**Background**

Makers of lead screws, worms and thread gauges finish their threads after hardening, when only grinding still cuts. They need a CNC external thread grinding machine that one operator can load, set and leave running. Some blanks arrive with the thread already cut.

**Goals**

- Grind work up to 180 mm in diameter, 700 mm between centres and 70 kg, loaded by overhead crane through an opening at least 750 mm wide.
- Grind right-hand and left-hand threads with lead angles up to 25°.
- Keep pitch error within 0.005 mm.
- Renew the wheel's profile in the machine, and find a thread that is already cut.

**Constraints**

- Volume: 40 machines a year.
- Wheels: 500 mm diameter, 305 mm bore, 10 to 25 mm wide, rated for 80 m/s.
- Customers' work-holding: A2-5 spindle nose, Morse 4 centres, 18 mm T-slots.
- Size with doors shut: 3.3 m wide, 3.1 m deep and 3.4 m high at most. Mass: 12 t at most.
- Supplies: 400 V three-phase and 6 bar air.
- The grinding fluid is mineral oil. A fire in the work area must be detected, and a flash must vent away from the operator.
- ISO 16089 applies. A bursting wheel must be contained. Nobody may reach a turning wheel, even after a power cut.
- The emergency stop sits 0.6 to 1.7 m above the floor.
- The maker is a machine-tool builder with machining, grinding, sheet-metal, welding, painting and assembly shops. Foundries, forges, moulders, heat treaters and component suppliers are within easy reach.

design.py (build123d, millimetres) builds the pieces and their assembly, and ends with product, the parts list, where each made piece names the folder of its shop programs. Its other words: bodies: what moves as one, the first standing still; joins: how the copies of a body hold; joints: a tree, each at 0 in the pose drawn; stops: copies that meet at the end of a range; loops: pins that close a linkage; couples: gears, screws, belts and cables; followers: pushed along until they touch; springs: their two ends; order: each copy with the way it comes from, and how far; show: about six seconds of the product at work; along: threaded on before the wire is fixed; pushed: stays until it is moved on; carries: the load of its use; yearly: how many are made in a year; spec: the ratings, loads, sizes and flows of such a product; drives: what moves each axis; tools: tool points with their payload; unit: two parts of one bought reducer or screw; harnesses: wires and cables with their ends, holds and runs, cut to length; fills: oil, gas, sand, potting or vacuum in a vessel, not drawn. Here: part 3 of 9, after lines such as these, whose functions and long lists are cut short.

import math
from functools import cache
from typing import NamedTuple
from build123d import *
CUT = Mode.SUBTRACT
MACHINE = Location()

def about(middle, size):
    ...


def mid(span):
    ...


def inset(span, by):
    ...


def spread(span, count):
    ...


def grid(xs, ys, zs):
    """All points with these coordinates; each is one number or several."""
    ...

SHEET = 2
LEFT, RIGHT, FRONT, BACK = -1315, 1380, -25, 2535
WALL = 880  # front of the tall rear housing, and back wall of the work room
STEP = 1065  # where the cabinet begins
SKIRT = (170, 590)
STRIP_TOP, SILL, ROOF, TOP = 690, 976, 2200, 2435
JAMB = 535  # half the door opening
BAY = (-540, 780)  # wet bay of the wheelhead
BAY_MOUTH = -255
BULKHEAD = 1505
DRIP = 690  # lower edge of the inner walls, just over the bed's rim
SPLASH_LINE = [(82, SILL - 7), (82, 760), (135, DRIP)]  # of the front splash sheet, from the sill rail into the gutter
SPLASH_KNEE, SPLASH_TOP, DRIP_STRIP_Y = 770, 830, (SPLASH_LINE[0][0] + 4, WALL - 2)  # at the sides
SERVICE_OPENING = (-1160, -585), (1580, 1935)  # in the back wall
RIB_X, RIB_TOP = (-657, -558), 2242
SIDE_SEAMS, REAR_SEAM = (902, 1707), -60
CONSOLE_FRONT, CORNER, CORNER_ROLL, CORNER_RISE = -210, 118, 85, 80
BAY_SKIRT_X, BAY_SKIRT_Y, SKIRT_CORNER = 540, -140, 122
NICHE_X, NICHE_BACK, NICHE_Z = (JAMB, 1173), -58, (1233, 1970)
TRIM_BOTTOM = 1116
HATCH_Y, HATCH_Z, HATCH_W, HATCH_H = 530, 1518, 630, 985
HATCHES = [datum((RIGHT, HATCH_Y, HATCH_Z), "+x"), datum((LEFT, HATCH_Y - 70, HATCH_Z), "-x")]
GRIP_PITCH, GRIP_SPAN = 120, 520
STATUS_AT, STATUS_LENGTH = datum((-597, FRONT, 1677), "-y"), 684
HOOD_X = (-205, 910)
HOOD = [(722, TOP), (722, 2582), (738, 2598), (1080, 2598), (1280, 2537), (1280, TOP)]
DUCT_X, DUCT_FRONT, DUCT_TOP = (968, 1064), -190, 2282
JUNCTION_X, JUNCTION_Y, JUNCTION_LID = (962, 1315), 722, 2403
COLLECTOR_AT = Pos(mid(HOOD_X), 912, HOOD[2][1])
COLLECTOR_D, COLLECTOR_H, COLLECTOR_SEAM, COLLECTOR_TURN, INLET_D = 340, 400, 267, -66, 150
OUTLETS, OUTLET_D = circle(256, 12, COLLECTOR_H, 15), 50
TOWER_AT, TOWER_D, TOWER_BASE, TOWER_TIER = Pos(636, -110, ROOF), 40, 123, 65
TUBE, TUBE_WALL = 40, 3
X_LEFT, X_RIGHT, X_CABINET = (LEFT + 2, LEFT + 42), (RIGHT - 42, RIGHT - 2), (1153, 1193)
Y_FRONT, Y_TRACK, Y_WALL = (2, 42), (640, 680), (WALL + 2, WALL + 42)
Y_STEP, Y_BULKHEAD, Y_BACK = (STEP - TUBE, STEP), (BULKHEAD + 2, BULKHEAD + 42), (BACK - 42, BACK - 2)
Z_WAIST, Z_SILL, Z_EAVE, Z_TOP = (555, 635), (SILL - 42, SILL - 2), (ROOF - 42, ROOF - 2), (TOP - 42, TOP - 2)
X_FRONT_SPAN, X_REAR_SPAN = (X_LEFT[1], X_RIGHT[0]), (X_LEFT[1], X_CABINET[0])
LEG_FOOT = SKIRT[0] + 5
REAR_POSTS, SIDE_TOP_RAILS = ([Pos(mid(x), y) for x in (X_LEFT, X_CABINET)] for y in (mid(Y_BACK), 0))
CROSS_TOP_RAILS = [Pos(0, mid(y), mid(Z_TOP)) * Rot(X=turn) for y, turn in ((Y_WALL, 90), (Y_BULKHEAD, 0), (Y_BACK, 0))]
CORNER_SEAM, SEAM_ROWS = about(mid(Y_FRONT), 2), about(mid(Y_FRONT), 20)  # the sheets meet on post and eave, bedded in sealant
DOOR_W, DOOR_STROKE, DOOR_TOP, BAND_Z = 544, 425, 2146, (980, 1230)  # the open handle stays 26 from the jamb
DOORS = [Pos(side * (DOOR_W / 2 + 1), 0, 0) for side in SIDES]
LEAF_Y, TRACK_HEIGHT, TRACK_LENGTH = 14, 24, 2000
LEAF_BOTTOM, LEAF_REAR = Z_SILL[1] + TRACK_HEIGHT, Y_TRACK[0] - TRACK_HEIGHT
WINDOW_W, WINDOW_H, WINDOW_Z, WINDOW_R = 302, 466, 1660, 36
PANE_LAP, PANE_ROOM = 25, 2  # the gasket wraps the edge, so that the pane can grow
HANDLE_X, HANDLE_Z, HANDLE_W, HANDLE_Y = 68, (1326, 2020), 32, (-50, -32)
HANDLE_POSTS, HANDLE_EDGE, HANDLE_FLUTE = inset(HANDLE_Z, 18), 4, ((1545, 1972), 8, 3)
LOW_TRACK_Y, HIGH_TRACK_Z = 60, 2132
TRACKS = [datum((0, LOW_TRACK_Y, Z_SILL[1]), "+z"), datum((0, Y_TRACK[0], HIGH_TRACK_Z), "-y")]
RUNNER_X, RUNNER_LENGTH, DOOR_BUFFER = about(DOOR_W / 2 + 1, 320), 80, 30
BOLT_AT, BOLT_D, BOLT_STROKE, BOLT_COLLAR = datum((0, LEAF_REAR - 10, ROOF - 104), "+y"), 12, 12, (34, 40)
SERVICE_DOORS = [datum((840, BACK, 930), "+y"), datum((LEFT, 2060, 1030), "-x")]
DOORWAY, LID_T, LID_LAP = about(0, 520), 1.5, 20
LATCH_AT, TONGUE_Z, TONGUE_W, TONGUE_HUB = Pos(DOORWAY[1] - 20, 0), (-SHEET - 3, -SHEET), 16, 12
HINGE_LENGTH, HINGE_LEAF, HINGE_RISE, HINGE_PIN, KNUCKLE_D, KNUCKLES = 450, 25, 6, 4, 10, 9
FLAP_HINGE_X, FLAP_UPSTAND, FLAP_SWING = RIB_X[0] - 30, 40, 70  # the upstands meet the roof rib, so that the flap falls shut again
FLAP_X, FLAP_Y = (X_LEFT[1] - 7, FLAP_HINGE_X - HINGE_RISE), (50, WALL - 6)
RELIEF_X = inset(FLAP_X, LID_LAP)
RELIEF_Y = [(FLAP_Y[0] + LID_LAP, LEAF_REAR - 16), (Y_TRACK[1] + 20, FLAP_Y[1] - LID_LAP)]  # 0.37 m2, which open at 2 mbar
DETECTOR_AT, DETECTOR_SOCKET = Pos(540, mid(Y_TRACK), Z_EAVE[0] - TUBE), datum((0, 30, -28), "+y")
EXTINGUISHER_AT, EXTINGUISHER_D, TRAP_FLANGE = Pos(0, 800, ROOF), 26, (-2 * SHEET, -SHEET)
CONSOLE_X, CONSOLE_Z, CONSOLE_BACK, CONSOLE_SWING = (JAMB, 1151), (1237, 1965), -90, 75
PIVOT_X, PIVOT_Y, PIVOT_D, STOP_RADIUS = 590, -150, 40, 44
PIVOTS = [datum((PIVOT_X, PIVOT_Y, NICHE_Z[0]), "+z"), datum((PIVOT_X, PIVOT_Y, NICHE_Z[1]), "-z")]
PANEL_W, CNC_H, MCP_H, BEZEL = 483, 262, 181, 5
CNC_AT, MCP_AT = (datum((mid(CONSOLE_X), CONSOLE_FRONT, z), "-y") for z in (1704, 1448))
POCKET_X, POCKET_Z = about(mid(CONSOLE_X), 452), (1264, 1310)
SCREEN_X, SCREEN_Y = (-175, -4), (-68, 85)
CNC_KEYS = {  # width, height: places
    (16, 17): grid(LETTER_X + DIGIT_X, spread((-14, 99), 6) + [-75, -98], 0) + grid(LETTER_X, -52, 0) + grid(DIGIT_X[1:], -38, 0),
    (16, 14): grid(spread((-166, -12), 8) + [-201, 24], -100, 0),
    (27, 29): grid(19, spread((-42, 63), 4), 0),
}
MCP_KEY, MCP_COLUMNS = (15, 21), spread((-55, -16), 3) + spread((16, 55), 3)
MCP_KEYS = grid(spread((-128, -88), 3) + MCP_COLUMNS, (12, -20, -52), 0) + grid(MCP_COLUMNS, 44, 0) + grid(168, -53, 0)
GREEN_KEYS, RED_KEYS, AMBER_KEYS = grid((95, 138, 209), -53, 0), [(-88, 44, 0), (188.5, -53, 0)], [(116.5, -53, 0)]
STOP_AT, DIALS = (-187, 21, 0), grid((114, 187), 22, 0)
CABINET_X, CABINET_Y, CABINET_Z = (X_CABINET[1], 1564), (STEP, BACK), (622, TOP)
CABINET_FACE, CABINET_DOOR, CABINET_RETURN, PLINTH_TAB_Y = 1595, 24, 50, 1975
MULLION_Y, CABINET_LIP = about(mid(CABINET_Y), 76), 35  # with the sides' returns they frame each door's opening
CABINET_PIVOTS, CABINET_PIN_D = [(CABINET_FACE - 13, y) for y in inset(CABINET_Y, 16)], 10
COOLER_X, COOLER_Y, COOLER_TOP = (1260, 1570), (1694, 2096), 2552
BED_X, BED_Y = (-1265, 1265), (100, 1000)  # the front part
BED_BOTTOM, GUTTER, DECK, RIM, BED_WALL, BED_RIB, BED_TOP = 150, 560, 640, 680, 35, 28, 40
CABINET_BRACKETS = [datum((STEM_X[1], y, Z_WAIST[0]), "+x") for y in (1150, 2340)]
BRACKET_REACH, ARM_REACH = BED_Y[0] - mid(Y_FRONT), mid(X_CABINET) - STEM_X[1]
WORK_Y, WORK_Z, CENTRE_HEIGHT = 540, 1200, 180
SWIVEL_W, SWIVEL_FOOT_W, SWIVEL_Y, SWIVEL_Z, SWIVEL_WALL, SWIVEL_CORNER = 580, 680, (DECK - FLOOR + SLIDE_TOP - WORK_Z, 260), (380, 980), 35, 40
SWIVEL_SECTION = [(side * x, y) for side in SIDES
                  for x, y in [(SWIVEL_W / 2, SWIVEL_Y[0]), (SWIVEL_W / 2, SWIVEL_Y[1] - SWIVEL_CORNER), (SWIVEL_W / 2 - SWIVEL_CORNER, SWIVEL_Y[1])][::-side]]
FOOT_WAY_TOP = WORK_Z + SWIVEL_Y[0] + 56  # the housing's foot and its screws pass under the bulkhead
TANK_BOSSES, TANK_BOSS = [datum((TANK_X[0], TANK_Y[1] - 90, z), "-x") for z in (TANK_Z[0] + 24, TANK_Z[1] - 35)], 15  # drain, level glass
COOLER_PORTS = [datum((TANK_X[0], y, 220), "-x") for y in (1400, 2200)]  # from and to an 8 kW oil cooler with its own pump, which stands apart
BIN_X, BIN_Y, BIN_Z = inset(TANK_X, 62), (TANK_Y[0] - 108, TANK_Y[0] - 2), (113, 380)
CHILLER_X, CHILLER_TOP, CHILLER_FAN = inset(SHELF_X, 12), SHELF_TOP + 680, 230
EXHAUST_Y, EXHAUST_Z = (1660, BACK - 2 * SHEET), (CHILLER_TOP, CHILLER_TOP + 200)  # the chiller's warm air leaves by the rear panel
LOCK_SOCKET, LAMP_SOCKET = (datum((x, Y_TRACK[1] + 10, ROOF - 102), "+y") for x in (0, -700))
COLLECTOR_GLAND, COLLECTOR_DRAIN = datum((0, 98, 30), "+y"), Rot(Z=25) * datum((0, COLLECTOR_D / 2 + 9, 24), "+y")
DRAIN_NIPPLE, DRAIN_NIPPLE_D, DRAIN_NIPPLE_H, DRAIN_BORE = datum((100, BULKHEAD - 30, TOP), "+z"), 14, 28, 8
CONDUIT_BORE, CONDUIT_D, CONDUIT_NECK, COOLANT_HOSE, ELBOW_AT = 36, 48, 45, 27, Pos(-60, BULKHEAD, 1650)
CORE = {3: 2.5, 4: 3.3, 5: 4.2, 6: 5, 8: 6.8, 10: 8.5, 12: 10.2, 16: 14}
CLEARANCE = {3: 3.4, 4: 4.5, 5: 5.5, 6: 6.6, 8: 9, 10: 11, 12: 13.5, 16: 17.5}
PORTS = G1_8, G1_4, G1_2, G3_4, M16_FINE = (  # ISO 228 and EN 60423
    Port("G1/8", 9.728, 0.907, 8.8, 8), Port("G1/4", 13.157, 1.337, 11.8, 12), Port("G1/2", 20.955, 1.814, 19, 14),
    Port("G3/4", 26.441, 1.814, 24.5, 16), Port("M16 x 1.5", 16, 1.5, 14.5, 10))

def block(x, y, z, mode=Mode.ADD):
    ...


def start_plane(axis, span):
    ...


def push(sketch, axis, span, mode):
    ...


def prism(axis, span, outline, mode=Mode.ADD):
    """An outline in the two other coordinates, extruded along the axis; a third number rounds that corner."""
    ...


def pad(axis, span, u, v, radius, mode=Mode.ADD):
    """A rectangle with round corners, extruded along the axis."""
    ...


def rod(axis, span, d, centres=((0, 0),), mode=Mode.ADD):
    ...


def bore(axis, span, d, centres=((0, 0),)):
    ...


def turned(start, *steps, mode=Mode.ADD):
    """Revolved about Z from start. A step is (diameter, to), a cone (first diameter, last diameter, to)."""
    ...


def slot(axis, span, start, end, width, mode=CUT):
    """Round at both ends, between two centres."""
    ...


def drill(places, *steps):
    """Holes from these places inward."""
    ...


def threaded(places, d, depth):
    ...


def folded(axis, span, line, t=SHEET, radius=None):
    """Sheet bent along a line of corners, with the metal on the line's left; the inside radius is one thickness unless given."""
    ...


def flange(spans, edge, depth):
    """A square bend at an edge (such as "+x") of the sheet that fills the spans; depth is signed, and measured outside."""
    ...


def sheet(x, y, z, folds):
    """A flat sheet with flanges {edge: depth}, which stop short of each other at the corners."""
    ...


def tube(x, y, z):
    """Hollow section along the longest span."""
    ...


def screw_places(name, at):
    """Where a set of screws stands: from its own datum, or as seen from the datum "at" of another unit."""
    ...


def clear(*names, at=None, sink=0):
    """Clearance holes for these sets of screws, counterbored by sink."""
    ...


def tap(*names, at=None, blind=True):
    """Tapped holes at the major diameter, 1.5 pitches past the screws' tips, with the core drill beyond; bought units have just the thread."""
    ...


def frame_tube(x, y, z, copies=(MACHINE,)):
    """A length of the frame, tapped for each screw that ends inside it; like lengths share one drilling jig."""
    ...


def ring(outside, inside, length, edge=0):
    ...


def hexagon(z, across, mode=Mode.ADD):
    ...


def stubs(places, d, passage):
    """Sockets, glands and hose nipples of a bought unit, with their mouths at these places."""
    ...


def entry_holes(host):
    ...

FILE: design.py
def make_side_top_rail():
    return frame_tube(about(0, TUBE), (Y_WALL[0], Y_BACK[0]), Z_TOP, SIDE_TOP_RAILS)


def make_cross_top_rail():
    return frame_tube(X_REAR_SPAN, about(0, TUBE), about(0, TUBE), CROSS_TOP_RAILS)


def make_middle_post():
    with BuildPart() as part:
        tube(about(0, TUBE), about(0, TUBE), (Z_WAIST[1], Z_TOP[0]))
    return part.part


def make_jamb_rail():
    with BuildPart() as part:
        tube(about(0, TUBE), (Y_FRONT[0], Y_TRACK[0]), Z_EAVE)
    return part.part


def make_console_stub():
    with BuildPart() as part:
        tube(about(0, TUBE), (BAY_SKIRT_Y + SHEET + TUBE, Y_FRONT[0]), Z_WAIST)
    return part.part


def make_frame_bracket():
    with BuildPart() as part:
        folded("x", about(0, 120), [(-110, 0), (0, 0), (0, BRACKET_REACH + 18)], 10, 15)
        clear("Frame bracket screw")
        tap("Frame screw")
    return part.part


def make_cabinet_bracket():
    with BuildPart() as part:
        folded("x", about(0, 130), [(-240, 0), (0, 0), (0, ARM_REACH + 20)], 10, 15)
        clear("Cabinet bracket screw")
        tap("Frame screw", at=CABINET_BRACKETS[0])
        for place in CABINET_BRACKETS:
            threaded(screw_places("Shelf screw", place), 8, 20)
    return part.part


def make_bracket_gusset():
    with BuildPart() as part:
        prism("x", about(0, 10), [(-230, 10), (-30, 10), (-10, 30), (-10, ARM_REACH - 20), (-30, ARM_REACH - 20), (-230, 30)])
    return part.part


# ---------------------------------------------------------------- Walls of the wet room
def make_left_back_wall():
    with BuildPart() as part:
        sheet((X_LEFT[1], BAY_MOUTH), (WALL, WALL + SHEET), (DRIP, Z_EAVE[1]), {"+x": 40})
        block((X_LEFT[0] + 1, X_LEFT[1]), (WALL, WALL + SHEET), (DRIP, SPLASH_TOP))  # closes the splash sheet's end
        block((-365, BAY_MOUTH), (WALL, WALL + 40), (DRIP, 860), CUT)  # over the X way cover
        block((BAY_MOUTH - 8, BAY_MOUTH), (WALL, WALL + 40), (Z_EAVE[0] - 1, ROOF), CUT)
        pad("y", (WALL, WALL + SHEET), *SERVICE_OPENING, 20, CUT)
        clear("Wall cover screw", "Z trough screw")
        entry_holes("Left back wall")
    return part.part


def make_wall_cover():
    with BuildPart() as part:
        pad("y", (WALL - SHEET, WALL), *[inset(span, -40) for span in SERVICE_OPENING], 5)
        clear("Wall cover screw")
    return part.part


def make_wall_cover_frame():
    with BuildPart() as part:
        y = (WALL + SHEET, WALL + SHEET + 5)
        pad("y", y, *[inset(span, -35) for span in SERVICE_OPENING], 5)
        pad("y", y, *[inset(span, -5) for span in SERVICE_OPENING], 25, CUT)
        tap("Wall cover screw")
    return part.part


def make_left_bay_wall():
    with BuildPart() as part:
        prism("x", (BAY[0], BAY[0] + SHEET),
              [(Y_WALL[0], DRIP), (BULKHEAD, DRIP), (BULKHEAD, Z_TOP[1]), (Y_WALL[1], Z_TOP[1]), (Y_WALL[1], Z_EAVE[0]), (Y_WALL[0], Z_EAVE[0])])
    return part.part


def make_right_bay_wall():
    with BuildPart() as part:
        folded("z", (DRIP, Z_TOP[1]), [(BAY[1], BULKHEAD), (BAY[1], WALL), (X_RIGHT[1], WALL)])
        block((BAY[1], RIGHT), (WALL, Y_WALL[1]), (Z_EAVE[0], TOP), CUT)
        block((BAY[1] + 10, X_RIGHT[0]), (WALL, WALL + SHEET), Z_EAVE)
        entry_holes("Right bay wall")
    return part.part


def make_bulkhead():
    with BuildPart() as part:  # the swivel housing slides through it
        block((BAY[0], BAY[1] + SHEET), (BULKHEAD, BULKHEAD + SHEET), (DECK + 10, Z_TOP[1]))
        y = (BULKHEAD, BULKHEAD + SHEET)
        prism("y", y, [(x + math.copysign(3, x), WORK_Z + z + 3) for x, z in SWIVEL_SECTION], CUT)
        block(about(0, SWIVEL_FOOT_W + 30), y, (DECK, FOOT_WAY_TOP), CUT)
        bore("y", y, COOLANT_HOSE, [(ELBOW_AT.position.X, ELBOW_AT.position.Z)])
        entry_holes("Bulkhead")
        clear("Air unit screw", at=MACHINE)
    return part.part


def make_bulkhead_wiper():
    with BuildPart() as part:  # it wipes the swivel housing, and keeps the spray from the dry room
        y = (BULKHEAD - 3, BULKHEAD)
        pad("y", y, about(0, SWIVEL_W + 80), (FOOT_WAY_TOP, WORK_Z + SWIVEL_Y[1] + 40), 10)
        prism("y", y, [(x, WORK_Z + z) for x, z in SWIVEL_SECTION], CUT)
    return part.part


def make_front_splash_sheet():
    with BuildPart() as part:
        folded("x", (X_LEFT[0] + 1, X_RIGHT[1] - 1), SPLASH_LINE)
    return part.part


def side_splash_sheet(wall, drip):
    """Its front edge is mitred to the front sheet, and welded to it along the valley."""
    _, (front, knee), (lip, _) = SPLASH_LINE
    line, fall = [(wall, SPLASH_TOP), (wall, SPLASH_KNEE), (drip, DRIP)], (lip - front) / (knee - DRIP)
    folded("y", (front + SHEET, WALL), line if wall < drip else line[::-1])
    uphill = Vector(wall - drip, 0, SPLASH_KNEE - DRIP).normalized()
    lip += SHEET * math.hypot(1, fall)
    with BuildSketch(Plane(origin=(drip, 0, DRIP), x_dir=uphill, z_dir=uphill.cross(Vector(0, 1, 0)))) as mitre:
        Polygon((0, front), ((lip - front) / fall / uphill.Z, front), (0, lip), align=None)
    extrude(mitre.sketch, amount=2 * SHEET, both=True, mode=CUT)


def make_left_splash_sheet():
    with BuildPart() as part:
        side_splash_sheet(X_LEFT[0] + 1, BED_X[0] + 32)
    return part.part


def make_right_splash_sheet():
    with BuildPart() as part:
        side_splash_sheet(X_RIGHT[1] - 1, BED_X[1] - 32)
    return part.part


def make_drip_strip():
    with BuildPart() as part:  # it leads what runs down a side panel over the splash sheet's edge
        folded("y", about(0, DRIP_STRIP_Y[1] - DRIP_STRIP_Y[0]), [(0, 46), (0, 22), (11, 3)])
    return part.part


def make_corner_seal():
    with BuildPart() as part:  # between the sill rail's end and the side panel, which squeezes it
        block(about(0, TUBE + 1), (Y_FRONT[1], SPLASH_LINE[0][0]), (Z_SILL[1] - 10, Z_SILL[1]))
    return part.part


def make_door_pocket_wall():
    with BuildPart() as part:  # it parts the wet room from the console housing
        block((JAMB + 3, X_RIGHT[0] + 25), (Y_FRONT[0] - SHEET, Y_FRONT[0]), (Z_SILL[1] - 25, Z_EAVE[0] + 25))
    return part.part


def make_panel_seal():
    with BuildPart() as part:  # the front panel squeezes it onto the apron by a quarter
        block((LEFT + 6, -JAMB - 6), (FRONT + 4, FRONT + 24), (SILL, SILL + 4))
    return part.part


def make_upper_wall():
    with BuildPart() as part:
        block((LEFT, JUNCTION_X[1] - SHEET), (WALL, WALL + SHEET), (ROOF + 1, TOP))
        pad("y", (WALL, WALL + SHEET), (1200, 1295), (2250, 2380), 10, CUT)  # cable way
    return part.part


# ---------------------------------------------------------------- Skirts and panels
def make_front_skirt():
    with BuildPart() as part:
        sheet((LEFT, BAY_SKIRT_X), (0, SHEET), SKIRT, {"-z": 30})
        clear("Front skirt screw")
    return part.part


def make_console_skirt():
    with BuildPart() as part:
        folded("z", SKIRT,
               [(BAY_SKIRT_X, -1), (BAY_SKIRT_X, BAY_SKIRT_Y), (RIGHT - SKIRT_CORNER, BAY_SKIRT_Y), (RIGHT, BAY_SKIRT_Y + SKIRT_CORNER), (RIGHT, STEP - 1)])
        clear("Console skirt screw", "Right skirt screw")
    return part.part


def make_plinth_strap():
    with BuildPart() as part:
        block((X_RIGHT[0], RIGHT + 32), (STEP + SHEET, STEP + 8), (LEG_FOOT, SKIRT[1]))
        block(X_RIGHT, (Y_STEP[1], STEP + SHEET), (LEG_FOOT, SKIRT[1]))
        tap("Plinth screw")
    return part.part


def make_cabinet_plinth():
    with BuildPart() as part:
        folded("z", (SKIRT[0], CABINET_Z[0] - 1), [(RIGHT + 1, STEP), (CABINET_FACE, STEP), (CABINET_FACE, BACK), (X_CABINET[0], BACK)])
        clear("Plinth screw", "Plinth side screw", "Plinth rear screw")
    return part.part


def make_left_skirt():
    with BuildPart() as part:
        x, gate = (LEFT, LEFT + SHEET), (Y_WALL[1], Y_BACK[0])  # before the coolant unit, a fold stiffens its upper edge
        block(x, (Y_FRONT[0] + 0.5, Y_BACK[1] - 0.5), (LEG_FOOT, SKIRT[1]))
        block(x, gate, (SKIRT[1] - 5, SKIRT[1]), CUT)
        flange({"x": x, "y": inset(gate, 3), "z": SKIRT}, "+z", 30)
        # The sludge bin and the cooler's hoses pass through arches, and the level glass is seen through a window
        arches = [(inset(BIN_Y, -15), BIN_Z[1] + 15)] + [(about(place.position.Y, 50), place.position.Z + 25) for place in COOLER_PORTS]
        ends = [Y_FRONT[1], *[edge for y, _ in arches for edge in y], Y_BACK[0]]
        for y in zip(ends[::2], ends[1::2]):
            flange({"x": x, "y": y, "z": SKIRT}, "-z", 30)
        for y, top in arches:
            pad("x", x, y, (0, top), 15, CUT)
        bore("x", x, 70, [tuple(TANK_BOSSES[1].position)[1:]])
        clear("Left skirt screw")
    return part.part


def make_rear_skirt():
    with BuildPart() as part:
        sheet((LEFT, X_CABINET[0] - 1), (BACK - SHEET, BACK), SKIRT, {"-z": -30})
        clear("Rear skirt screw")
    return part.part


def make_blue_strip():
    with BuildPart() as part:
        folded("x", (LEFT, JAMB - 1), [(-1, STRIP_TOP), (-10, 646), (0, 630), (0, SKIRT[1])])
        clear("Strip screw")
    return part.part


def make_apron():
    with BuildPart() as part:
        folded("x", (LEFT, JAMB - 1), [(36, SILL), (FRONT, SILL), (FRONT, STRIP_TOP + 20), (-1, STRIP_TOP + 1)])
        block((LEFT, X_LEFT[1] + 5), (0, 36), (Z_SILL[1], SILL), CUT)
        clear("Apron screw")
    return part.part


def make_front_panel():
    with BuildPart() as part:
        wrap = CORNER_SEAM[0] - FRONT
        sheet((LEFT, -JAMB), (FRONT, FRONT + SHEET), (SILL + 3, ROOF), {"-x": wrap, "+x": 30, "+z": wrap, "-z": 24})
        with Locations(STATUS_AT):
            Box(20, STATUS_LENGTH, 10, mode=CUT)
        clear("Front panel top screw", "Front panel side screw")
    return part.part


def make_status_bezel():
    with BuildPart() as part:
        prism("z", (0, 3), [(37, -464), (37, 464), (-34, 385, 110), (-34, -385, 110)])
        Box(20, STATUS_LENGTH, 10, mode=CUT)
    return part.part


def make_status_light():
    with BuildPart() as part:
        pad("z", (-SHEET, 4), about(0, 19.6), about(0, STATUS_LENGTH - 0.4), 6)
        block(about(0, 36), about(0, STATUS_LENGTH + 20), (-14, -SHEET))
    return part.part


def hatch_opening(place):
    with Locations(place):
        Box(HATCH_W + 8, HATCH_H + 8, 10, mode=CUT)


def vents(axis, span, middle, height):
    """A field of slots, 6 wide, that a finger can't pass."""
    with BuildSketch(start_plane(axis, span)) as slots:
        with Locations((middle, height)), GridLocations(130, 22, 3, 10):
            SlotOverall(110, 6)
    push(slots.sketch, axis, span, CUT)


def make_left_panel():
    with BuildPart() as part:
        seam, rear = CORNER_SEAM[1], SIDE_SEAMS[0] - 1
        prism("x", (LEFT, LEFT + SHEET), [(3, SKIRT[1]), (rear, SKIRT[1]), (rear, Z_EAVE[1]), (seam, Z_EAVE[1]), (seam, SILL - 5),
                                          (FRONT + 3, SILL - 5), (FRONT + 3, STRIP_TOP + 23), (3, STRIP_TOP + 3)])
        hatch_opening(HATCHES[1])
        clear("Left panel screw")
    return part.part


def service_panel(y):
    block((LEFT, LEFT + SHEET), inset(y, 1), (SKIRT[1], Z_TOP[1]))
    clear("Service panel screw", at=MACHINE)


def doorways():
    with Locations(*SERVICE_DOORS):
        block(DOORWAY, DOORWAY, (-SHEET, 0), CUT)


def make_filter_panel():
    with BuildPart() as part:
        service_panel(SIDE_SEAMS)
        vents("x", (LEFT, LEFT + SHEET), mid(SIDE_SEAMS), 900)
        block((LEFT, LEFT + SHEET), Y_WALL, (ROOF + 1, Z_TOP[1]))
    return part.part


def make_pump_panel():
    with BuildPart() as part:
        service_panel((SIDE_SEAMS[1], BACK - 1))
        doorways()
    return part.part


def rear_panel(x, *grilles):
    with BuildPart() as part:
        block(x, (BACK - SHEET, BACK), (SKIRT[1], Z_TOP[1]))
        block((X_CABINET[0] - 1, X_CABINET[1]), (BACK - SHEET, BACK), (SKIRT[1], CABINET_Z[0]), CUT)
        vents("y", (BACK - SHEET, BACK), mid(x), 2100)
        for height in grilles:
            with BuildSketch(start_plane("y", (BACK - SHEET, BACK))) as mesh:
                with Locations((mid(CHILLER_X), height)), GridLocations(33, 33, 7, 6):
                    Rectangle(29, 29)
            push(mesh.sketch, "y", (BACK - SHEET, BACK), CUT)
        doorways()
        clear("Rear panel screw")
    return part.part


def make_left_rear_panel():
    return rear_panel((LEFT, REAR_SEAM - 1))


def make_right_rear_panel():
    return rear_panel((REAR_SEAM + 1, X_CABINET[1] - 1), mid(EXHAUST_Z))


def make_service_door():
    with BuildPart() as part:  # it laps the panel at both sides, and lets the cooling air in
        z = (0, LID_T)
        sheet(inset(DOORWAY, 5), inset(DOORWAY, 2), z, {"-y": -20, "+y": -20})
        pad("z", z, inset(DOORWAY, -LID_LAP), inset(DOORWAY, 8), 5)
        for height in about(0, 240):
            vents("z", z, 0, height)
        bore("z", z, TONGUE_HUB + 2, [tuple(LATCH_AT.position)])
    return part.part


def hinge_leaf(side, z):
    """The leaf on this side of the pin has every other knuckle."""
    joints = spread(about(0, HINGE_LENGTH), KNUCKLES + 1)
    block((side * HINGE_RISE, side * HINGE_LEAF), about(0, HINGE_LENGTH), z)
    for y in list(zip(joints, joints[1:]))[side > 0::2]:
        block((0, side * HINGE_RISE), inset(y, 0.05), z)
        rod("y", inset(y, 0.05), KNUCKLE_D, [(0, HINGE_RISE)])


def make_fixed_hinge_leaf():
    with BuildPart() as part:
        hinge_leaf(-1, (0, SHEET))
        rod("y", about(0, HINGE_LENGTH - 1), HINGE_PIN, [(0, HINGE_RISE)])
    return part.part


def make_moving_hinge_leaf():
    with BuildPart() as part:
        hinge_leaf(1, (LID_T, LID_T + SHEET))
        bore("y", about(0, HINGE_LENGTH), HINGE_PIN + 0.1, [(0, HINGE_RISE)])
    return part.part


def make_door_latch():
    with BuildPart() as part:
        pad("z", (-8, 0), about(0, 26), (-20, 50), 3)
        block((-TONGUE_W / 2, 13), (-TONGUE_W / 2, 42), inset(TONGUE_Z, -0.05), CUT)
        bore("z", (-8, 0), TONGUE_HUB)
    return part.part


def make_latch_tongue():
    with BuildPart() as part:  # a square key turns it behind the panel's edge
        slot("z", TONGUE_Z, (0, 0), (28, 0), TONGUE_W, Mode.ADD)
        chamfer(part.faces().sort_by(Axis.Z)[-1].edges(), 1)
        rod("z", (-8, 0), TONGUE_HUB - 0.1)
        block(about(0, 7), about(0, 7), (-8, 0), CUT)
    return part.part


def make_hatch_frame():
    with BuildPart() as part:
        pad("z", (-6, -SHEET), about(0, HATCH_W + 50), about(0, HATCH_H + 50), 5)
        block(about(0, HATCH_W + 14), about(0, HATCH_H + 14), (-6, 0), CUT)
    return part.part


def make_hatch_seat():
    with BuildPart() as part:
        pad("z", (-9, -6), about(0, HATCH_W + 40), about(0, HATCH_H + 40), 5)
        pad("z", (-9, -6), about(0, HATCH_W - 60), about(0, HATCH_H - 60), 10, CUT)
        tap("Hatch screw")
    return part.part

def make_hatch_gasket():
    with BuildPart() as part:
        block(about(0, HATCH_W + 7), about(0, HATCH_H + 7), (-6, -4))
        pad("z", (-6, -4), about(0, HATCH_W - 60), about(0, HATCH_H - 60), 10, CUT)
        clear("Hatch screw")
    return part.part


def make_hatch():
    with BuildPart() as part:
        pad("z", (-4, -2), about(0, HATCH_W - 4), about(0, HATCH_H - 4), 3)
        clear("Hatch screw", "Hatch grip screw")
    return part.part


def make_hatch_grip():
    with BuildPart() as part:
        feet = [(0, y) for y in about(0, GRIP_PITCH)]
        with BuildLine(Plane.YZ):
            FilletPolyline((feet[0][1], 0), (feet[0][1], 26), (feet[1][1], 26), (feet[1][1], 0), radius=12)
        with BuildSketch(), Locations(feet[0]):
            Circle(6)
        sweep()
        rod("z", (0, 5), 22, feet)
        bore("z", (0, 11), 6, feet)
    return part.part


# ---------------------------------------------------------------- Roofs and what stands on them
def make_left_roof():
    with BuildPart() as part:
        z, seam = (ROOF - SHEET, ROOF), CORNER_SEAM[1]
        sheet((LEFT, -JAMB), (seam, LEAF_REAR - 20), z, {"+x": -49})
        block((LEFT, -JAMB - 6), (seam, WALL), z)
        block((LEFT, JAMB - 1), (LEAF_REAR - 16, WALL), z)
        for y in RELIEF_Y:
            pad("z", z, RELIEF_X, y, 15, CUT)
        drill([EXTINGUISHER_AT], (EXTINGUISHER_D + 0.5, SHEET))
        clear("Left roof screw")
    return part.part


def make_relief_flap():
    with BuildPart() as part:  # its weight keeps it shut; a flash of oil mist lifts it and vents upward, away from the doors
        z, heel = (ROOF, ROOF + LID_T), FLAP_X[1] - 3 * LID_T
        sheet((FLAP_X[0], heel), FLAP_Y, z, dict.fromkeys(("-x", "-y", "+y"), 12))
        for y in zip(inset(FLAP_Y, 10), about(mid(FLAP_Y), HINGE_LENGTH + 10)):
            flange({"x": FLAP_X, "y": sorted(y), "z": z}, "+x", FLAP_UPSTAND)
    return part.part


def make_extinguisher_nozzle():
    with BuildPart() as part:  # G1/2 port for the pipe from the CO2 bottle, which stands apart
        turned(-35, (18, EXTINGUISHER_D, -30), (EXTINGUISHER_D, 0), (40, 3), (28, 22))
        turned(-28, (10, 8), (G1_2.d, 22), mode=CUT)
        for axis in "xy":
            bore(axis, about(0, EXTINGUISHER_D), 4, [(0, -22)])
    return part.part


def make_flame_detector():
    with BuildPart() as part:  # it looks down into the work room
        turned(-62, (30, 38, -56), (38, -6), (14, 0), (8, 8))
        hexagon((-6, 0), 17)
        bore("z", (-62, -59), 22)
        stubs([DETECTOR_SOCKET], 12, 7)
    return part.part


def make_flame_trap():
    with BuildPart() as part:  # a basket of knitted steel mesh before the collector's inlet
        turned(-94, (INLET_D + 26, TRAP_FLANGE[0]), (226, TRAP_FLANGE[1]))
        bore("z", (-90, 0), INLET_D)
        with Locations((0, 0, -50)), PolarLocations(INLET_D / 2, 36):  # the mesh's passages
            Box(40, 8, 72, mode=CUT)
        clear("Collector screw")
    return part.part


def make_roof_rib():
    with BuildPart() as part:
        sheet(RIB_X, (FRONT, WALL - 1), (RIB_TOP - SHEET, RIB_TOP), dict.fromkeys(("-x", "+x", "-y"), ROOF - RIB_TOP))
    return part.part


def make_bay_roof():
    with BuildPart() as part:
        z, ear = (TOP - SHEET, TOP), JUNCTION_X[1] - 3
        prism("z", z, [(LEFT, Y_WALL[0]), (ear, Y_WALL[0]), (ear, STEP - 1), (X_CABINET[1], STEP - 1), (X_CABINET[1], mid(Y_BULKHEAD) - 1),
                       (LEFT, mid(Y_BULKHEAD) - 1)])
        pad("z", z, (-150, 750), (950, 1240), 20, CUT)
        clear("Bay roof screw")
        drill([DRAIN_NIPPLE], (DRAIN_NIPPLE_D + 0.5, SHEET))
    return part.part


def make_drain_nipple():
    with BuildPart() as part:
        turned(-30, (DRAIN_NIPPLE_D, 0), (28, 4), (11, DRAIN_NIPPLE_H - 8), (12, 10, DRAIN_NIPPLE_H))
        bore("z", (-30, DRAIN_NIPPLE_H), DRAIN_BORE)
    return part.part


def make_rear_roof():
    with BuildPart() as part:
        block((LEFT, X_CABINET[1]), (mid(Y_BULKHEAD) + 1, BACK), (TOP - SHEET, TOP))
        clear("Rear roof screw")
        entry_holes("Rear roof")
    return part.part


def make_suction_box():
    with BuildPart() as part:
        folded("x", inset(HOOD_X, SHEET), HOOD[::-1] + [(Y_WALL[1], TOP)])
        with Locations(COLLECTOR_AT):
            Cylinder(INLET_D / 2, 10, mode=CUT)
        clear("Collector screw", at=MACHINE)
    return part.part


def make_suction_box_end():
    with BuildPart() as part:
        prism("x", about(0, SHEET), HOOD)
    return part.part


def make_mist_collector():
    with BuildPart() as part:
        d, r = COLLECTOR_D, COLLECTOR_D / 2
        turned(0, (230, 14), (d, COLLECTOR_SEAM - 3), (d + 6, COLLECTOR_SEAM - 1), (d - 1, COLLECTOR_SEAM + 1), (d, COLLECTOR_H - 4), (d, d - 8, COLLECTOR_H))
        turned(0, (INLET_D, 16), (d - 4, COLLECTOR_H - 5), (30, COLLECTOR_H), mode=CUT)
        with PolarLocations(0, 8, COLLECTOR_TURN):  # toggle clips and their hooks
            block((r - 1, r + 11), about(0, 17), (COLLECTOR_SEAM - 58, COLLECTOR_SEAM + 4))
            block((r - 1, r + 7), about(0, 22), (COLLECTOR_SEAM + 4, COLLECTOR_SEAM + 38))
        with PolarLocations(r, 4, COLLECTOR_TURN):  # suspension studs
            with Locations((12, 0, COLLECTOR_H - 40)):
                Cylinder(9, 26, rotation=(0, 90, 0))
            with Locations((27, 0, COLLECTOR_H - 40)):
                Cylinder(13, 6, rotation=(0, 90, 0))
        with PolarLocations(r, 4, COLLECTOR_TURN + 45), Locations((2, 0, COLLECTOR_H - 45)):
            Cylinder(7, 6, rotation=(0, 90, 0))
        bore("z", (COLLECTOR_H - 5, COLLECTOR_H), OUTLET_D, OUTLETS)  # for the clean air
        stubs([COLLECTOR_DRAIN], 18, DRAIN_BORE)
        tap("Collector screw", blind=False)
    return part.part


def make_collector_motor():
    with BuildPart() as part:
        turned(0, (156, 56), (156, 148, 60))
        with PolarLocations(0, 24):
            block((76, 86), about(0, 7), (0, 56))
        turned(0, (19.1, 10), (40.1, 30), mode=CUT)
        block(about(0, 44), (70, 86), (8, 52))  # terminal box
        stubs([COLLECTOR_GLAND], 20, 7)
    return part.part


def make_collector_drum():
    with BuildPart() as part:
        turned(-360, (270, -150), (19, 10.05), (40, 29.95))
        turned(-360, (160, -357), (264, -153), mode=CUT)
    return part.part


def make_cable_duct():
    with BuildPart() as part:
        sheet(DUCT_X, (DUCT_FRONT, JUNCTION_Y), (DUCT_TOP - SHEET, DUCT_TOP), dict.fromkeys(("-x", "+x", "-y"), ROOF - DUCT_TOP))
    return part.part


def make_junction_box():
    with BuildPart() as part:
        (x0, x1), z = JUNCTION_X, (ROOF, TOP - 3)
        folded("z", (ROOF, z[1] - 5), [(x0, WALL - 1), (x0, JUNCTION_Y), (x0 + 20, JUNCTION_Y)])
        folded("z", z, [(x0 + 10, JUNCTION_Y), (x1, JUNCTION_Y), (x1, STEP - 1)], radius=16)
        flange({"x": (x0, x0 + SHEET), "y": (JUNCTION_Y + 10, WALL - 1), "z": z}, "+z", 26)
        block((x0 + 10, x1 - 55), (JUNCTION_Y, JUNCTION_Y + SHEET), (JUNCTION_LID - 2, TOP), CUT)
        pad("y", (JUNCTION_Y, JUNCTION_Y + SHEET), inset(DUCT_X, 10), (ROOF + 5, DUCT_TOP - 10), 8, CUT)
        tap("Junction lid screw")
    return part.part


def make_junction_lid():
    with BuildPart() as part:
        (x0, x1), z = JUNCTION_X, (TOP - 3, TOP - 1)
        sheet((x0 + 12, x1 - 57), (JUNCTION_Y, WALL - 1), z, {"-y": JUNCTION_LID - z[1]})
        prism("z", z, [(x0, JUNCTION_Y + 6), (x1 - 53, JUNCTION_Y + 6), (x1 - 53, JUNCTION_Y), (x1, JUNCTION_Y, 18), (x1, WALL - 1), (x0, WALL - 1)])
        clear("Junction lid screw")
    return part.part


def make_tower_base():
    with BuildPart() as part:
        turned(0, (56, 4), (26, 48), (30, TOWER_D, 88), (TOWER_D, TOWER_BASE))
        clear("Tower screw")
    return part.part


def make_tower_tier():
    with BuildPart() as part:
        turned(0, (TOWER_D - 2, 2), (TOWER_D, TOWER_TIER))
    return part.part


def make_tower_cap():
    with BuildPart() as part:
        turned(0, (TOWER_D, 26), (TOWER_D, TOWER_D - 6, 29))
    return part.part


# ---------------------------------------------------------------- Sliding doors
def window(span, grow, mode=Mode.ADD):
    pad("y", span, about(0, WINDOW_W + 2 * grow), about(WINDOW_Z, WINDOW_H + 2 * grow), WINDOW_R + min(grow, 0), mode)


def door_leaf(door):
    """The leaf folds back over the work, and hangs on runners at both ends."""
    with BuildPart() as part:
        x = about(0, DOOR_W)
        folded("x", inset(x, 5),
               [(LEAF_REAR, DOOR_TOP - 30), (LEAF_REAR, DOOR_TOP), (LEAF_Y, DOOR_TOP), (LEAF_Y, LEAF_BOTTOM), (LOW_TRACK_Y + 16, LEAF_BOTTOM)])
        for edge in ("-x", "+x"):
            flange({"x": x, "y": (LEAF_Y, LEAF_Y + SHEET), "z": (LEAF_BOTTOM + 6, DOOR_TOP - 6)}, edge, 25)
            flange({"x": x, "y": (LEAF_Y + 28, LEAF_REAR - 6), "z": (DOOR_TOP - SHEET, DOOR_TOP)}, edge, -25)
        window((LEAF_Y, LEAF_Y + SHEET), 0, CUT)
        clear("Runner screw", "Handle screw", at=door)
        clear("Lock key screw")
        tap("Door frame screw", blind=False)
    return part.part


def make_left_door_leaf():
    return door_leaf(DOORS[0])


def make_right_door_leaf():
    return door_leaf(DOORS[1])


def make_door_face():
    with BuildPart() as part:  # turned over for the right door
        y = (LEAF_Y - 2, LEAF_Y)
        block(about(0, DOOR_W), y, (BAND_Z[1] + 1, DOOR_TOP))
        window(y, 0, CUT)
        clear("Door frame screw")
        clear("Handle screw", at=DOORS[0])
    return part.part


def make_door_frame():
    with BuildPart() as part:
        y = (LEAF_Y - 4, LEAF_Y - 2)
        block(about(0, DOOR_W), y, (BAND_Z[1] + 1, DOOR_TOP))
        block(about(0, DOOR_W - 82), y, (BAND_Z[1] + 14, DOOR_TOP - 45), CUT)
        clear("Door frame screw")
    return part.part


def make_door_band():
    with BuildPart() as part:
        block(about(0, DOOR_W), (LEAF_Y - 2, LEAF_Y), BAND_Z)
    return part.part


def make_door_seal():
    with BuildPart() as part:  # on the left door's meeting edge; the right door squeezes it by a third
        edge, y, top, low, rear = DOORS[0].position.X + DOOR_W / 2, LEAF_Y + 4, DOOR_TOP - 4, LEAF_BOTTOM + 6, LEAF_REAR - 6
        prism("x", (edge, edge + 3), [(y, low), (y + 20, low), (y + 20, top - 20), (rear, top - 20), (rear, top), (y, top)])
    return part.part


def make_window_gasket():
    with BuildPart() as part:
        window((LEAF_Y - 3, LEAF_Y + 2), 0)
        window((LEAF_Y + 2, LEAF_Y + 14), PANE_LAP + PANE_ROOM)
        window((LEAF_Y + 4, LEAF_Y + 14), PANE_LAP, CUT)
        window((LEAF_Y - 3, LEAF_Y + 4), -6, CUT)
    return part.part


def make_window_pane():
    with BuildPart() as part:
        window((LEAF_Y + 4, LEAF_Y + 14), PANE_LAP)
    return part.part


def make_window_surround():
    with BuildPart() as part:
        window((LEAF_Y + 2, LEAF_Y + 14), 44)
        window((LEAF_Y + 2, LEAF_Y + 14), PANE_LAP + PANE_ROOM, CUT)
        tap("Window screw")
    return part.part


def make_window_retainer():
    with BuildPart() as part:
        window((LEAF_Y + 14, LEAF_Y + 16), 44)
        window((LEAF_Y + 14, LEAF_Y + 16), 0, CUT)
        clear("Window screw")
    return part.part


def make_handle_bar():
    with BuildPart() as part:
        pad("y", HANDLE_Y, about(0, HANDLE_W), HANDLE_Z, 14)
        fillet(part.faces().sort_by(Axis.Y)[0].edges(), HANDLE_EDGE)
        ends, width, depth = HANDLE_FLUTE
        slot("y", (HANDLE_Y[0], HANDLE_Y[0] + depth), *[(0, z) for z in ends], width)
        for d, deep in ((6, 14), (CORE[6], 16)):
            bore("y", (HANDLE_Y[1] - deep, HANDLE_Y[1]), d, [(0, z) for z in HANDLE_POSTS])
    return part.part


def make_handle_post():
    with BuildPart() as part:
        pad("y", (HANDLE_Y[1], LEAF_Y - 2), about(0, 28), about(0, 35), 6)
        bore("y", (HANDLE_Y[1], LEAF_Y), CLEARANCE[6])
    return part.part


def make_door_track():
    with BuildPart() as part:
        x = about(0, TRACK_LENGTH)
        block(x, about(0, 28), (0, 14))
        block(x, about(0, 22), (3, 12), CUT)
        block(x, about(0, 16), (12, 14), CUT)
        clear("Track screw")
        clear("Door buffer screw", at=TRACKS[0])
    return part.part


def make_door_runner():
    with BuildPart() as part:
        block(about(0, RUNNER_LENGTH), about(0, 21.9), (6.5, 11.95))
        block(about(0, RUNNER_LENGTH), about(0, 15), (11.95, 14.05))
        block(about(0, RUNNER_LENGTH), about(0, 26), (14.05, TRACK_HEIGHT))
        tap("Runner screw", blind=False)
    return part.part


def make_door_buffer():
    with BuildPart() as part:
        block(about(0, DOOR_BUFFER), about(0, 15.6), (3, 20))
        clear("Door buffer screw", sink=6)
    return part.part


def make_guard_lock():
    with BuildPart() as part:  # a spring shoots its bolt once the coded key faces it, and only current draws it back
        block(about(0, 120), (LEAF_REAR + 1, Y_TRACK[1]), (ROOF - 120, ROOF - 88))
        block(about(0, 120), Y_TRACK, (ROOF - 88, Z_EAVE[0] - TUBE))
        x, tip, z = BOLT_AT.position
        bore("y", (tip, tip + BOLT_COLLAR[0]), BOLT_D + 0.1, [(x, z)])
        bore("y", (tip + BOLT_COLLAR[0], tip + BOLT_COLLAR[1] + BOLT_STROKE), BOLT_D + 6.1, [(x, z)])
        stubs([LOCK_SOCKET], 12, 7)
        clear("Guard lock screw")
    return part.part


def make_lock_bolt():
    with BuildPart() as part:  # it stands in the key across the door's travel
        turned(0, (BOLT_D - 3, BOLT_D, 2), (BOLT_D, BOLT_COLLAR[0]), (BOLT_D + 6, BOLT_COLLAR[1]))
    return part.part


def make_lock_key():
    with BuildPart() as part:
        block(about(0, 60), (LEAF_REAR - 10, LEAF_REAR - SHEET), (ROOF - 120, DOOR_TOP - 8))
        block(about(0, 60), (LEAF_REAR - SHEET, LEAF_REAR), (ROOF - 120, ROOF - 90))
        drill([BOLT_AT * Pos(0, 0, 10)], (BOLT_D + 1, 10))
        tap("Lock key screw")
    return part.part


# ---------------------------------------------------------------- Console housing
@cache
def corner_room():
    """The room inside the console housing: its corner is bevelled at 45 degrees, and rolls in at the top and bottom."""
    r, rise = CORNER_ROLL - SHEET, CORNER_RISE - SHEET
    tuck, (z0, z1) = r - math.sqrt(r ** 2 - rise ** 2), inset((SKIRT[1], ROOF), SHEET)
    facet = Plane(origin=(RIGHT - CORNER, CONSOLE_FRONT, 0), x_dir=(-1, 1, 0), z_dir=(1, 1, 0))
    with BuildPart(mode=Mode.PRIVATE) as room:
        with BuildSketch(facet):
            with BuildLine():
                Line((SHEET, z0 + rise), (SHEET, z1 - rise))
                RadiusArc((SHEET, z1 - rise), (SHEET + tuck, z1), r)
                Polyline((SHEET + tuck, z1), (2000, z1), (2000, z0), (SHEET + tuck, z0))
                RadiusArc((SHEET + tuck, z0), (SHEET, z0 + rise), r)
            make_face()
        extrude(amount=2000, both=True)
        block((JAMB + 4, RIGHT - SHEET), (CONSOLE_FRONT + SHEET, STEP - 1), (z0, z1), Mode.INTERSECT)
    return room.part


def make_console_front():
    with BuildPart() as part:
        y = (CONSOLE_FRONT, CONSOLE_FRONT + SHEET)
        extrude(corner_room().faces().sort_by(Axis.Y)[0], amount=SHEET)
        flange({"x": (JAMB, RIGHT), "y": y, "z": inset((SKIRT[1], ROOF), SHEET)}, "-x", -CONSOLE_FRONT - 1)
        block(NICHE_X, (CONSOLE_FRONT, NICHE_BACK), NICHE_Z, CUT)
    return part.part


def make_console_corner():
    with BuildPart() as part:
        for face in corner_room().faces():
            if face.normal_at().X > 0.1 and face.normal_at().Y < -0.1:
                thicken(face, amount=SHEET)
    return part.part


def make_right_panel():
    with BuildPart() as part:
        extrude(corner_room().faces().sort_by(Axis.X)[-1], amount=SHEET)
        hatch_opening(HATCHES[0])
    return part.part


def make_console_roof():
    with BuildPart() as part:
        z = (ROOF - SHEET, ROOF)
        extrude(corner_room().faces().sort_by(Axis.Z)[-1], amount=SHEET)
        flange({"x": (JAMB, RIGHT), "y": (0, LEAF_REAR - 20), "z": z}, "-x", -49)
        block((JAMB, JUNCTION_X[1] - SHEET), (WALL, STEP), z, CUT)
        bore("z", z, 60, [(mid(DUCT_X), -110)])
        with Locations(TOWER_AT):
            Cylinder(8, 10, mode=CUT)
        clear("Console roof screw")
        tap("Tower screw", at=MACHINE)
    return part.part


def make_console_floor():
    with BuildPart() as part:
        extrude(corner_room().faces().sort_by(Axis.Z)[0], amount=SHEET)
        block((JAMB, RIGHT), (BAY_SKIRT_Y, STEP), (SKIRT[1], SKIRT[1] + SHEET), CUT)
    return part.part


def make_niche_liner():
    with BuildPart() as part:
        depth = CONSOLE_FRONT + SHEET - NICHE_BACK - 4
        sheet((JAMB + 4, NICHE_X[1] + 4), (NICHE_BACK, NICHE_BACK + 4), inset(NICHE_Z, -4), dict.fromkeys(("+x", "-z", "+z"), depth))
        bore("z", inset(NICHE_Z, -4), PIVOT_D + 0.2, [(PIVOT_X, PIVOT_Y)])
        tap("Pivot screw", "Console stop screw", at=MACHINE)
    return part.part


def make_upper_trim():
    with BuildPart() as part:
        block(NICHE_X, (CONSOLE_FRONT - 2, CONSOLE_FRONT), (NICHE_Z[1], ROOF))
    return part.part


def make_lower_trim():
    with BuildPart() as part:
        (x0, x1), top = NICHE_X, NICHE_Z[0]
        prism("y", (CONSOLE_FRONT - 2, CONSOLE_FRONT), [(x0, TRIM_BOTTOM, 28), (x1, TRIM_BOTTOM, 28), (x1, top), (x0, top)])
    return part.part


def make_console_pivot():
    with BuildPart() as part:  # hollow for the cables
        turned(-10, (70, -4), (PIVOT_D - 0.05, 16))
        bore("z", (-10, 16), 30)
        clear("Pivot screw")
    return part.part


def make_console_bush():
    with BuildPart() as part:  # its flange is the friction washer
        turned(0, (48, CONSOLE_Z[0] - NICHE_Z[0]), (PIVOT_D + 4.2, 14))
        bore("z", (0, 14), PIVOT_D)
    return part.part


def make_wave_washer():
    return ring(48, PIVOT_D + 1, 1.2)  # 0.2 higher than it sits


def make_console_box():
    with BuildPart() as part:
        y, (z0, z1) = CONSOLE_BACK - SHEET, CONSOLE_Z
        folded("x", inset(CONSOLE_X, 4), [(y, z1 - 24), (y, z1), (CONSOLE_FRONT, z1), (CONSOLE_FRONT, z0), (y, z0), (y, z0 + 24)])
        for edge in ("-x", "+x"):
            flange({"x": CONSOLE_X, "y": (CONSOLE_FRONT, CONSOLE_FRONT + SHEET), "z": inset(CONSOLE_Z, 4)}, edge, y - CONSOLE_FRONT)
        for place, height in ((CNC_AT, CNC_H), (MCP_AT, MCP_H)):
            with Locations(place):
                Box(PANEL_W - 33, height - 18, 10, mode=CUT)
        block(POCKET_X, (CONSOLE_FRONT, CONSOLE_FRONT + SHEET), POCKET_Z, CUT)
        bore("z", CONSOLE_Z, PIVOT_D + 4, [(PIVOT_X, PIVOT_Y)])
        with BuildSketch(Plane(PIVOTS[0])):  # ends the swing
            with BuildLine(mode=Mode.PRIVATE) as swing:
                CenterArc((0, 0), STOP_RADIUS, -CONSOLE_SWING / 2, CONSOLE_SWING)
            SlotArc(swing.wire(), 6.2)
        extrude(amount=10, mode=CUT)
        clear("CNC panel screw", "Machine panel screw", at=MACHINE)
        tap("Console back screw")
    return part.part


def make_console_pocket():
    with BuildPart() as part:
        y = CONSOLE_FRONT + 30
        sheet(inset(POCKET_X, -3), (y, y + 1), inset(POCKET_Z, -8), dict.fromkeys(("-x", "+x", "-z", "+z"), -29))
    return part.part


def make_console_back():
    with BuildPart() as part:
        pad("y", (CONSOLE_BACK - SHEET, CONSOLE_BACK), CONSOLE_X, CONSOLE_Z, 4)
        clear("Console back screw")
    return part.part


def keys(size, places, span, grow=0, mode=Mode.ADD):
    with Locations(*places):
        block(about(0, size[0] + grow), about(0, size[1] + grow), span, mode)


def panel_case(height, depth, fixing):
    pad("z", (0, BEZEL), about(0, PANEL_W), about(0, height), 4)
    block(about(0, PANEL_W - 34), about(0, height - 19), (-depth, 0))
    block(about(0, PANEL_W - 28), about(0, height - 8), (BEZEL - 1, BEZEL), CUT)
    tap(fixing, blind=False)


def make_cnc_panel():
    with BuildPart() as part:
        panel_case(CNC_H, 70, "CNC panel screw")
        block((-215, 222), (-110, 111), (-70, -1), CUT)
        block(inset(SCREEN_X, -1.5), inset(SCREEN_Y, -1.5), (1, BEZEL), CUT)
        pad("z", (BEZEL - 1, BEZEL + 5), (-236, -195), (-28, 54), 3)  # flap over the data ports
        keys((19, 20), grid(spread((-166, -12), 8), -81, 0), (BEZEL - 1, BEZEL))
        for size, places in CNC_KEYS.items():
            keys(size, places, (-1, BEZEL), mode=CUT)
    return part.part


def make_cnc_screen():
    with BuildPart() as part:
        block(SCREEN_X, SCREEN_Y, (1, BEZEL - 1.5))
    return part.part


def make_cnc_keypad():
    with BuildPart() as part:
        block((-215, 222), (-110, 111), (-70, -1))
        for size, places in CNC_KEYS.items():
            keys(size, places, (-1, BEZEL + 1))
    return part.part


def make_machine_panel():
    with BuildPart() as part:
        panel_case(MCP_H, 40, "Machine panel screw")
        block((-140, 222), (-70, 60), (-40, -10), CUT)
        keys(MCP_KEY, MCP_KEYS + GREEN_KEYS + RED_KEYS + AMBER_KEYS, (-10, BEZEL), mode=CUT)
        keys(MCP_KEY, GREEN_KEYS + RED_KEYS + AMBER_KEYS, (-10, -8), 3, CUT)
        rod("z", (BEZEL - 1, BEZEL + 1), 70, DIALS)
        with Locations(*DIALS), PolarLocations(29, 11, -60, 330):
            block((-4, 4), (-1, 1), (BEZEL + 0.5, BEZEL + 1), CUT)
        bore("z", (-10, BEZEL + 1), 10, DIALS)
        bore("z", (-40, BEZEL), 22.5, [STOP_AT])  # 22 hole
    return part.part


def make_machine_keypad():
    with BuildPart() as part:
        block((-140, 222), (-70, 60), (-40, -10))
        keys(MCP_KEY, MCP_KEYS, (-10, BEZEL + 1))
    return part.part


def make_lit_key():
    with BuildPart() as part:
        keys(MCP_KEY, [(0, 0, 0)], (-10, BEZEL + 1))
        keys(MCP_KEY, [(0, 0, 0)], (-10, -8), 3)
    return part.part


def make_override_knob():
    with BuildPart() as part:
        turned(-10, (9.9, BEZEL + 1), (46, 40, BEZEL + 18))
        block((-2, 2), (0, 20), (BEZEL + 18, BEZEL + 20))
    return part.part


def make_stop_collar():
    with BuildPart() as part:
        turned(-55, (22, BEZEL - 1), (76, BEZEL + 1), (30, BEZEL + 10))  # 22 device
        bore("z", (0, BEZEL + 10), 16)
    return part.part


def make_stop_button():
    with BuildPart() as part:
        turned(4, (15.9, BEZEL + 14), (40, BEZEL + 22), (40, 28, BEZEL + 27))
    return part.part


# ---------------------------------------------------------------- Cabinet
def make_cabinet_back():
    with BuildPart() as part:
        x = (CABINET_X[0], CABINET_X[0] + SHEET)
        block(x, inset(CABINET_Y, SHEET), inset(CABINET_Z, 3))
        clear("Cabinet screw")
        entry_holes("Cabinet back")
    return part.part


def sealing_lips(y):
    """They run from a side's return along floor and top to the mullion."""
    for z in zip(inset(CABINET_Z, 3), inset(CABINET_Z, 3 + CABINET_LIP)):
        block((CABINET_X[1] - SHEET, CABINET_X[1]), y, z)


def make_cabinet_front_side():
    with BuildPart() as part:
        sheet(CABINET_X, (STEP, STEP + SHEET), inset(CABINET_Z, 3), {"+x": CABINET_RETURN})
        sealing_lips((STEP + CABINET_RETURN, MULLION_Y[0]))
        entry_holes("Cabinet front side")
        clear("Cabinet side screw")
    return part.part


def make_cabinet_rear_side():
    with BuildPart() as part:
        sheet(CABINET_X, (BACK - SHEET, BACK), inset(CABINET_Z, 3), {"+x": -CABINET_RETURN})
        sealing_lips((MULLION_Y[1], BACK - CABINET_RETURN))
    return part.part


def make_cabinet_top():
    with BuildPart() as part:
        z = (TOP - 3, TOP)
        block((CABINET_X[0], CABINET_FACE), CABINET_Y, z)
        pad("z", z, (COOLER_X[0] + 50, COOLER_X[1] - 90), inset(COOLER_Y, 50), 10, CUT)
        bore("z", z, CABINET_PIN_D, CABINET_PIVOTS)
        clear("Cooler screw")
        tap("Mullion head screw")
    return part.part


def make_cabinet_floor():
    with BuildPart() as part:
        z = (CABINET_Z[0], CABINET_Z[0] + 3)
        block((CABINET_X[0], CABINET_FACE), CABINET_Y, z)
        bore("z", z, CABINET_PIN_D, CABINET_PIVOTS)
        root, face = CABINET_FACE - 12, CABINET_FACE - SHEET  # a tab is folded down behind the plinth
        block((root, CABINET_FACE), about(PLINTH_TAB_Y, 46), z, CUT)
        folded("y", about(PLINTH_TAB_Y, 40), [(face, z[0] - 40), (face, z[1]), (root, z[1])], 3)
        tap("Mullion foot screw", "Plinth side screw")
        entry_holes("Cabinet floor")
    return part.part


def make_cabinet_mullion():
    with BuildPart() as part:
        x, waist = (CABINET_X[1] - SHEET, CABINET_X[1]), inset(CABINET_Z, 3 + CABINET_LIP)
        sheet(x, MULLION_Y, inset(CABINET_Z, 3), {"-z": -30, "+z": -30})
        for edge in MULLION_Y:
            block(x, about(edge, 6 * SHEET), waist, CUT)
        sheet(x, MULLION_Y, inset(waist, 3), {"-y": -16, "+y": -16})
        clear("Mullion foot screw", "Mullion head screw")
    return part.part
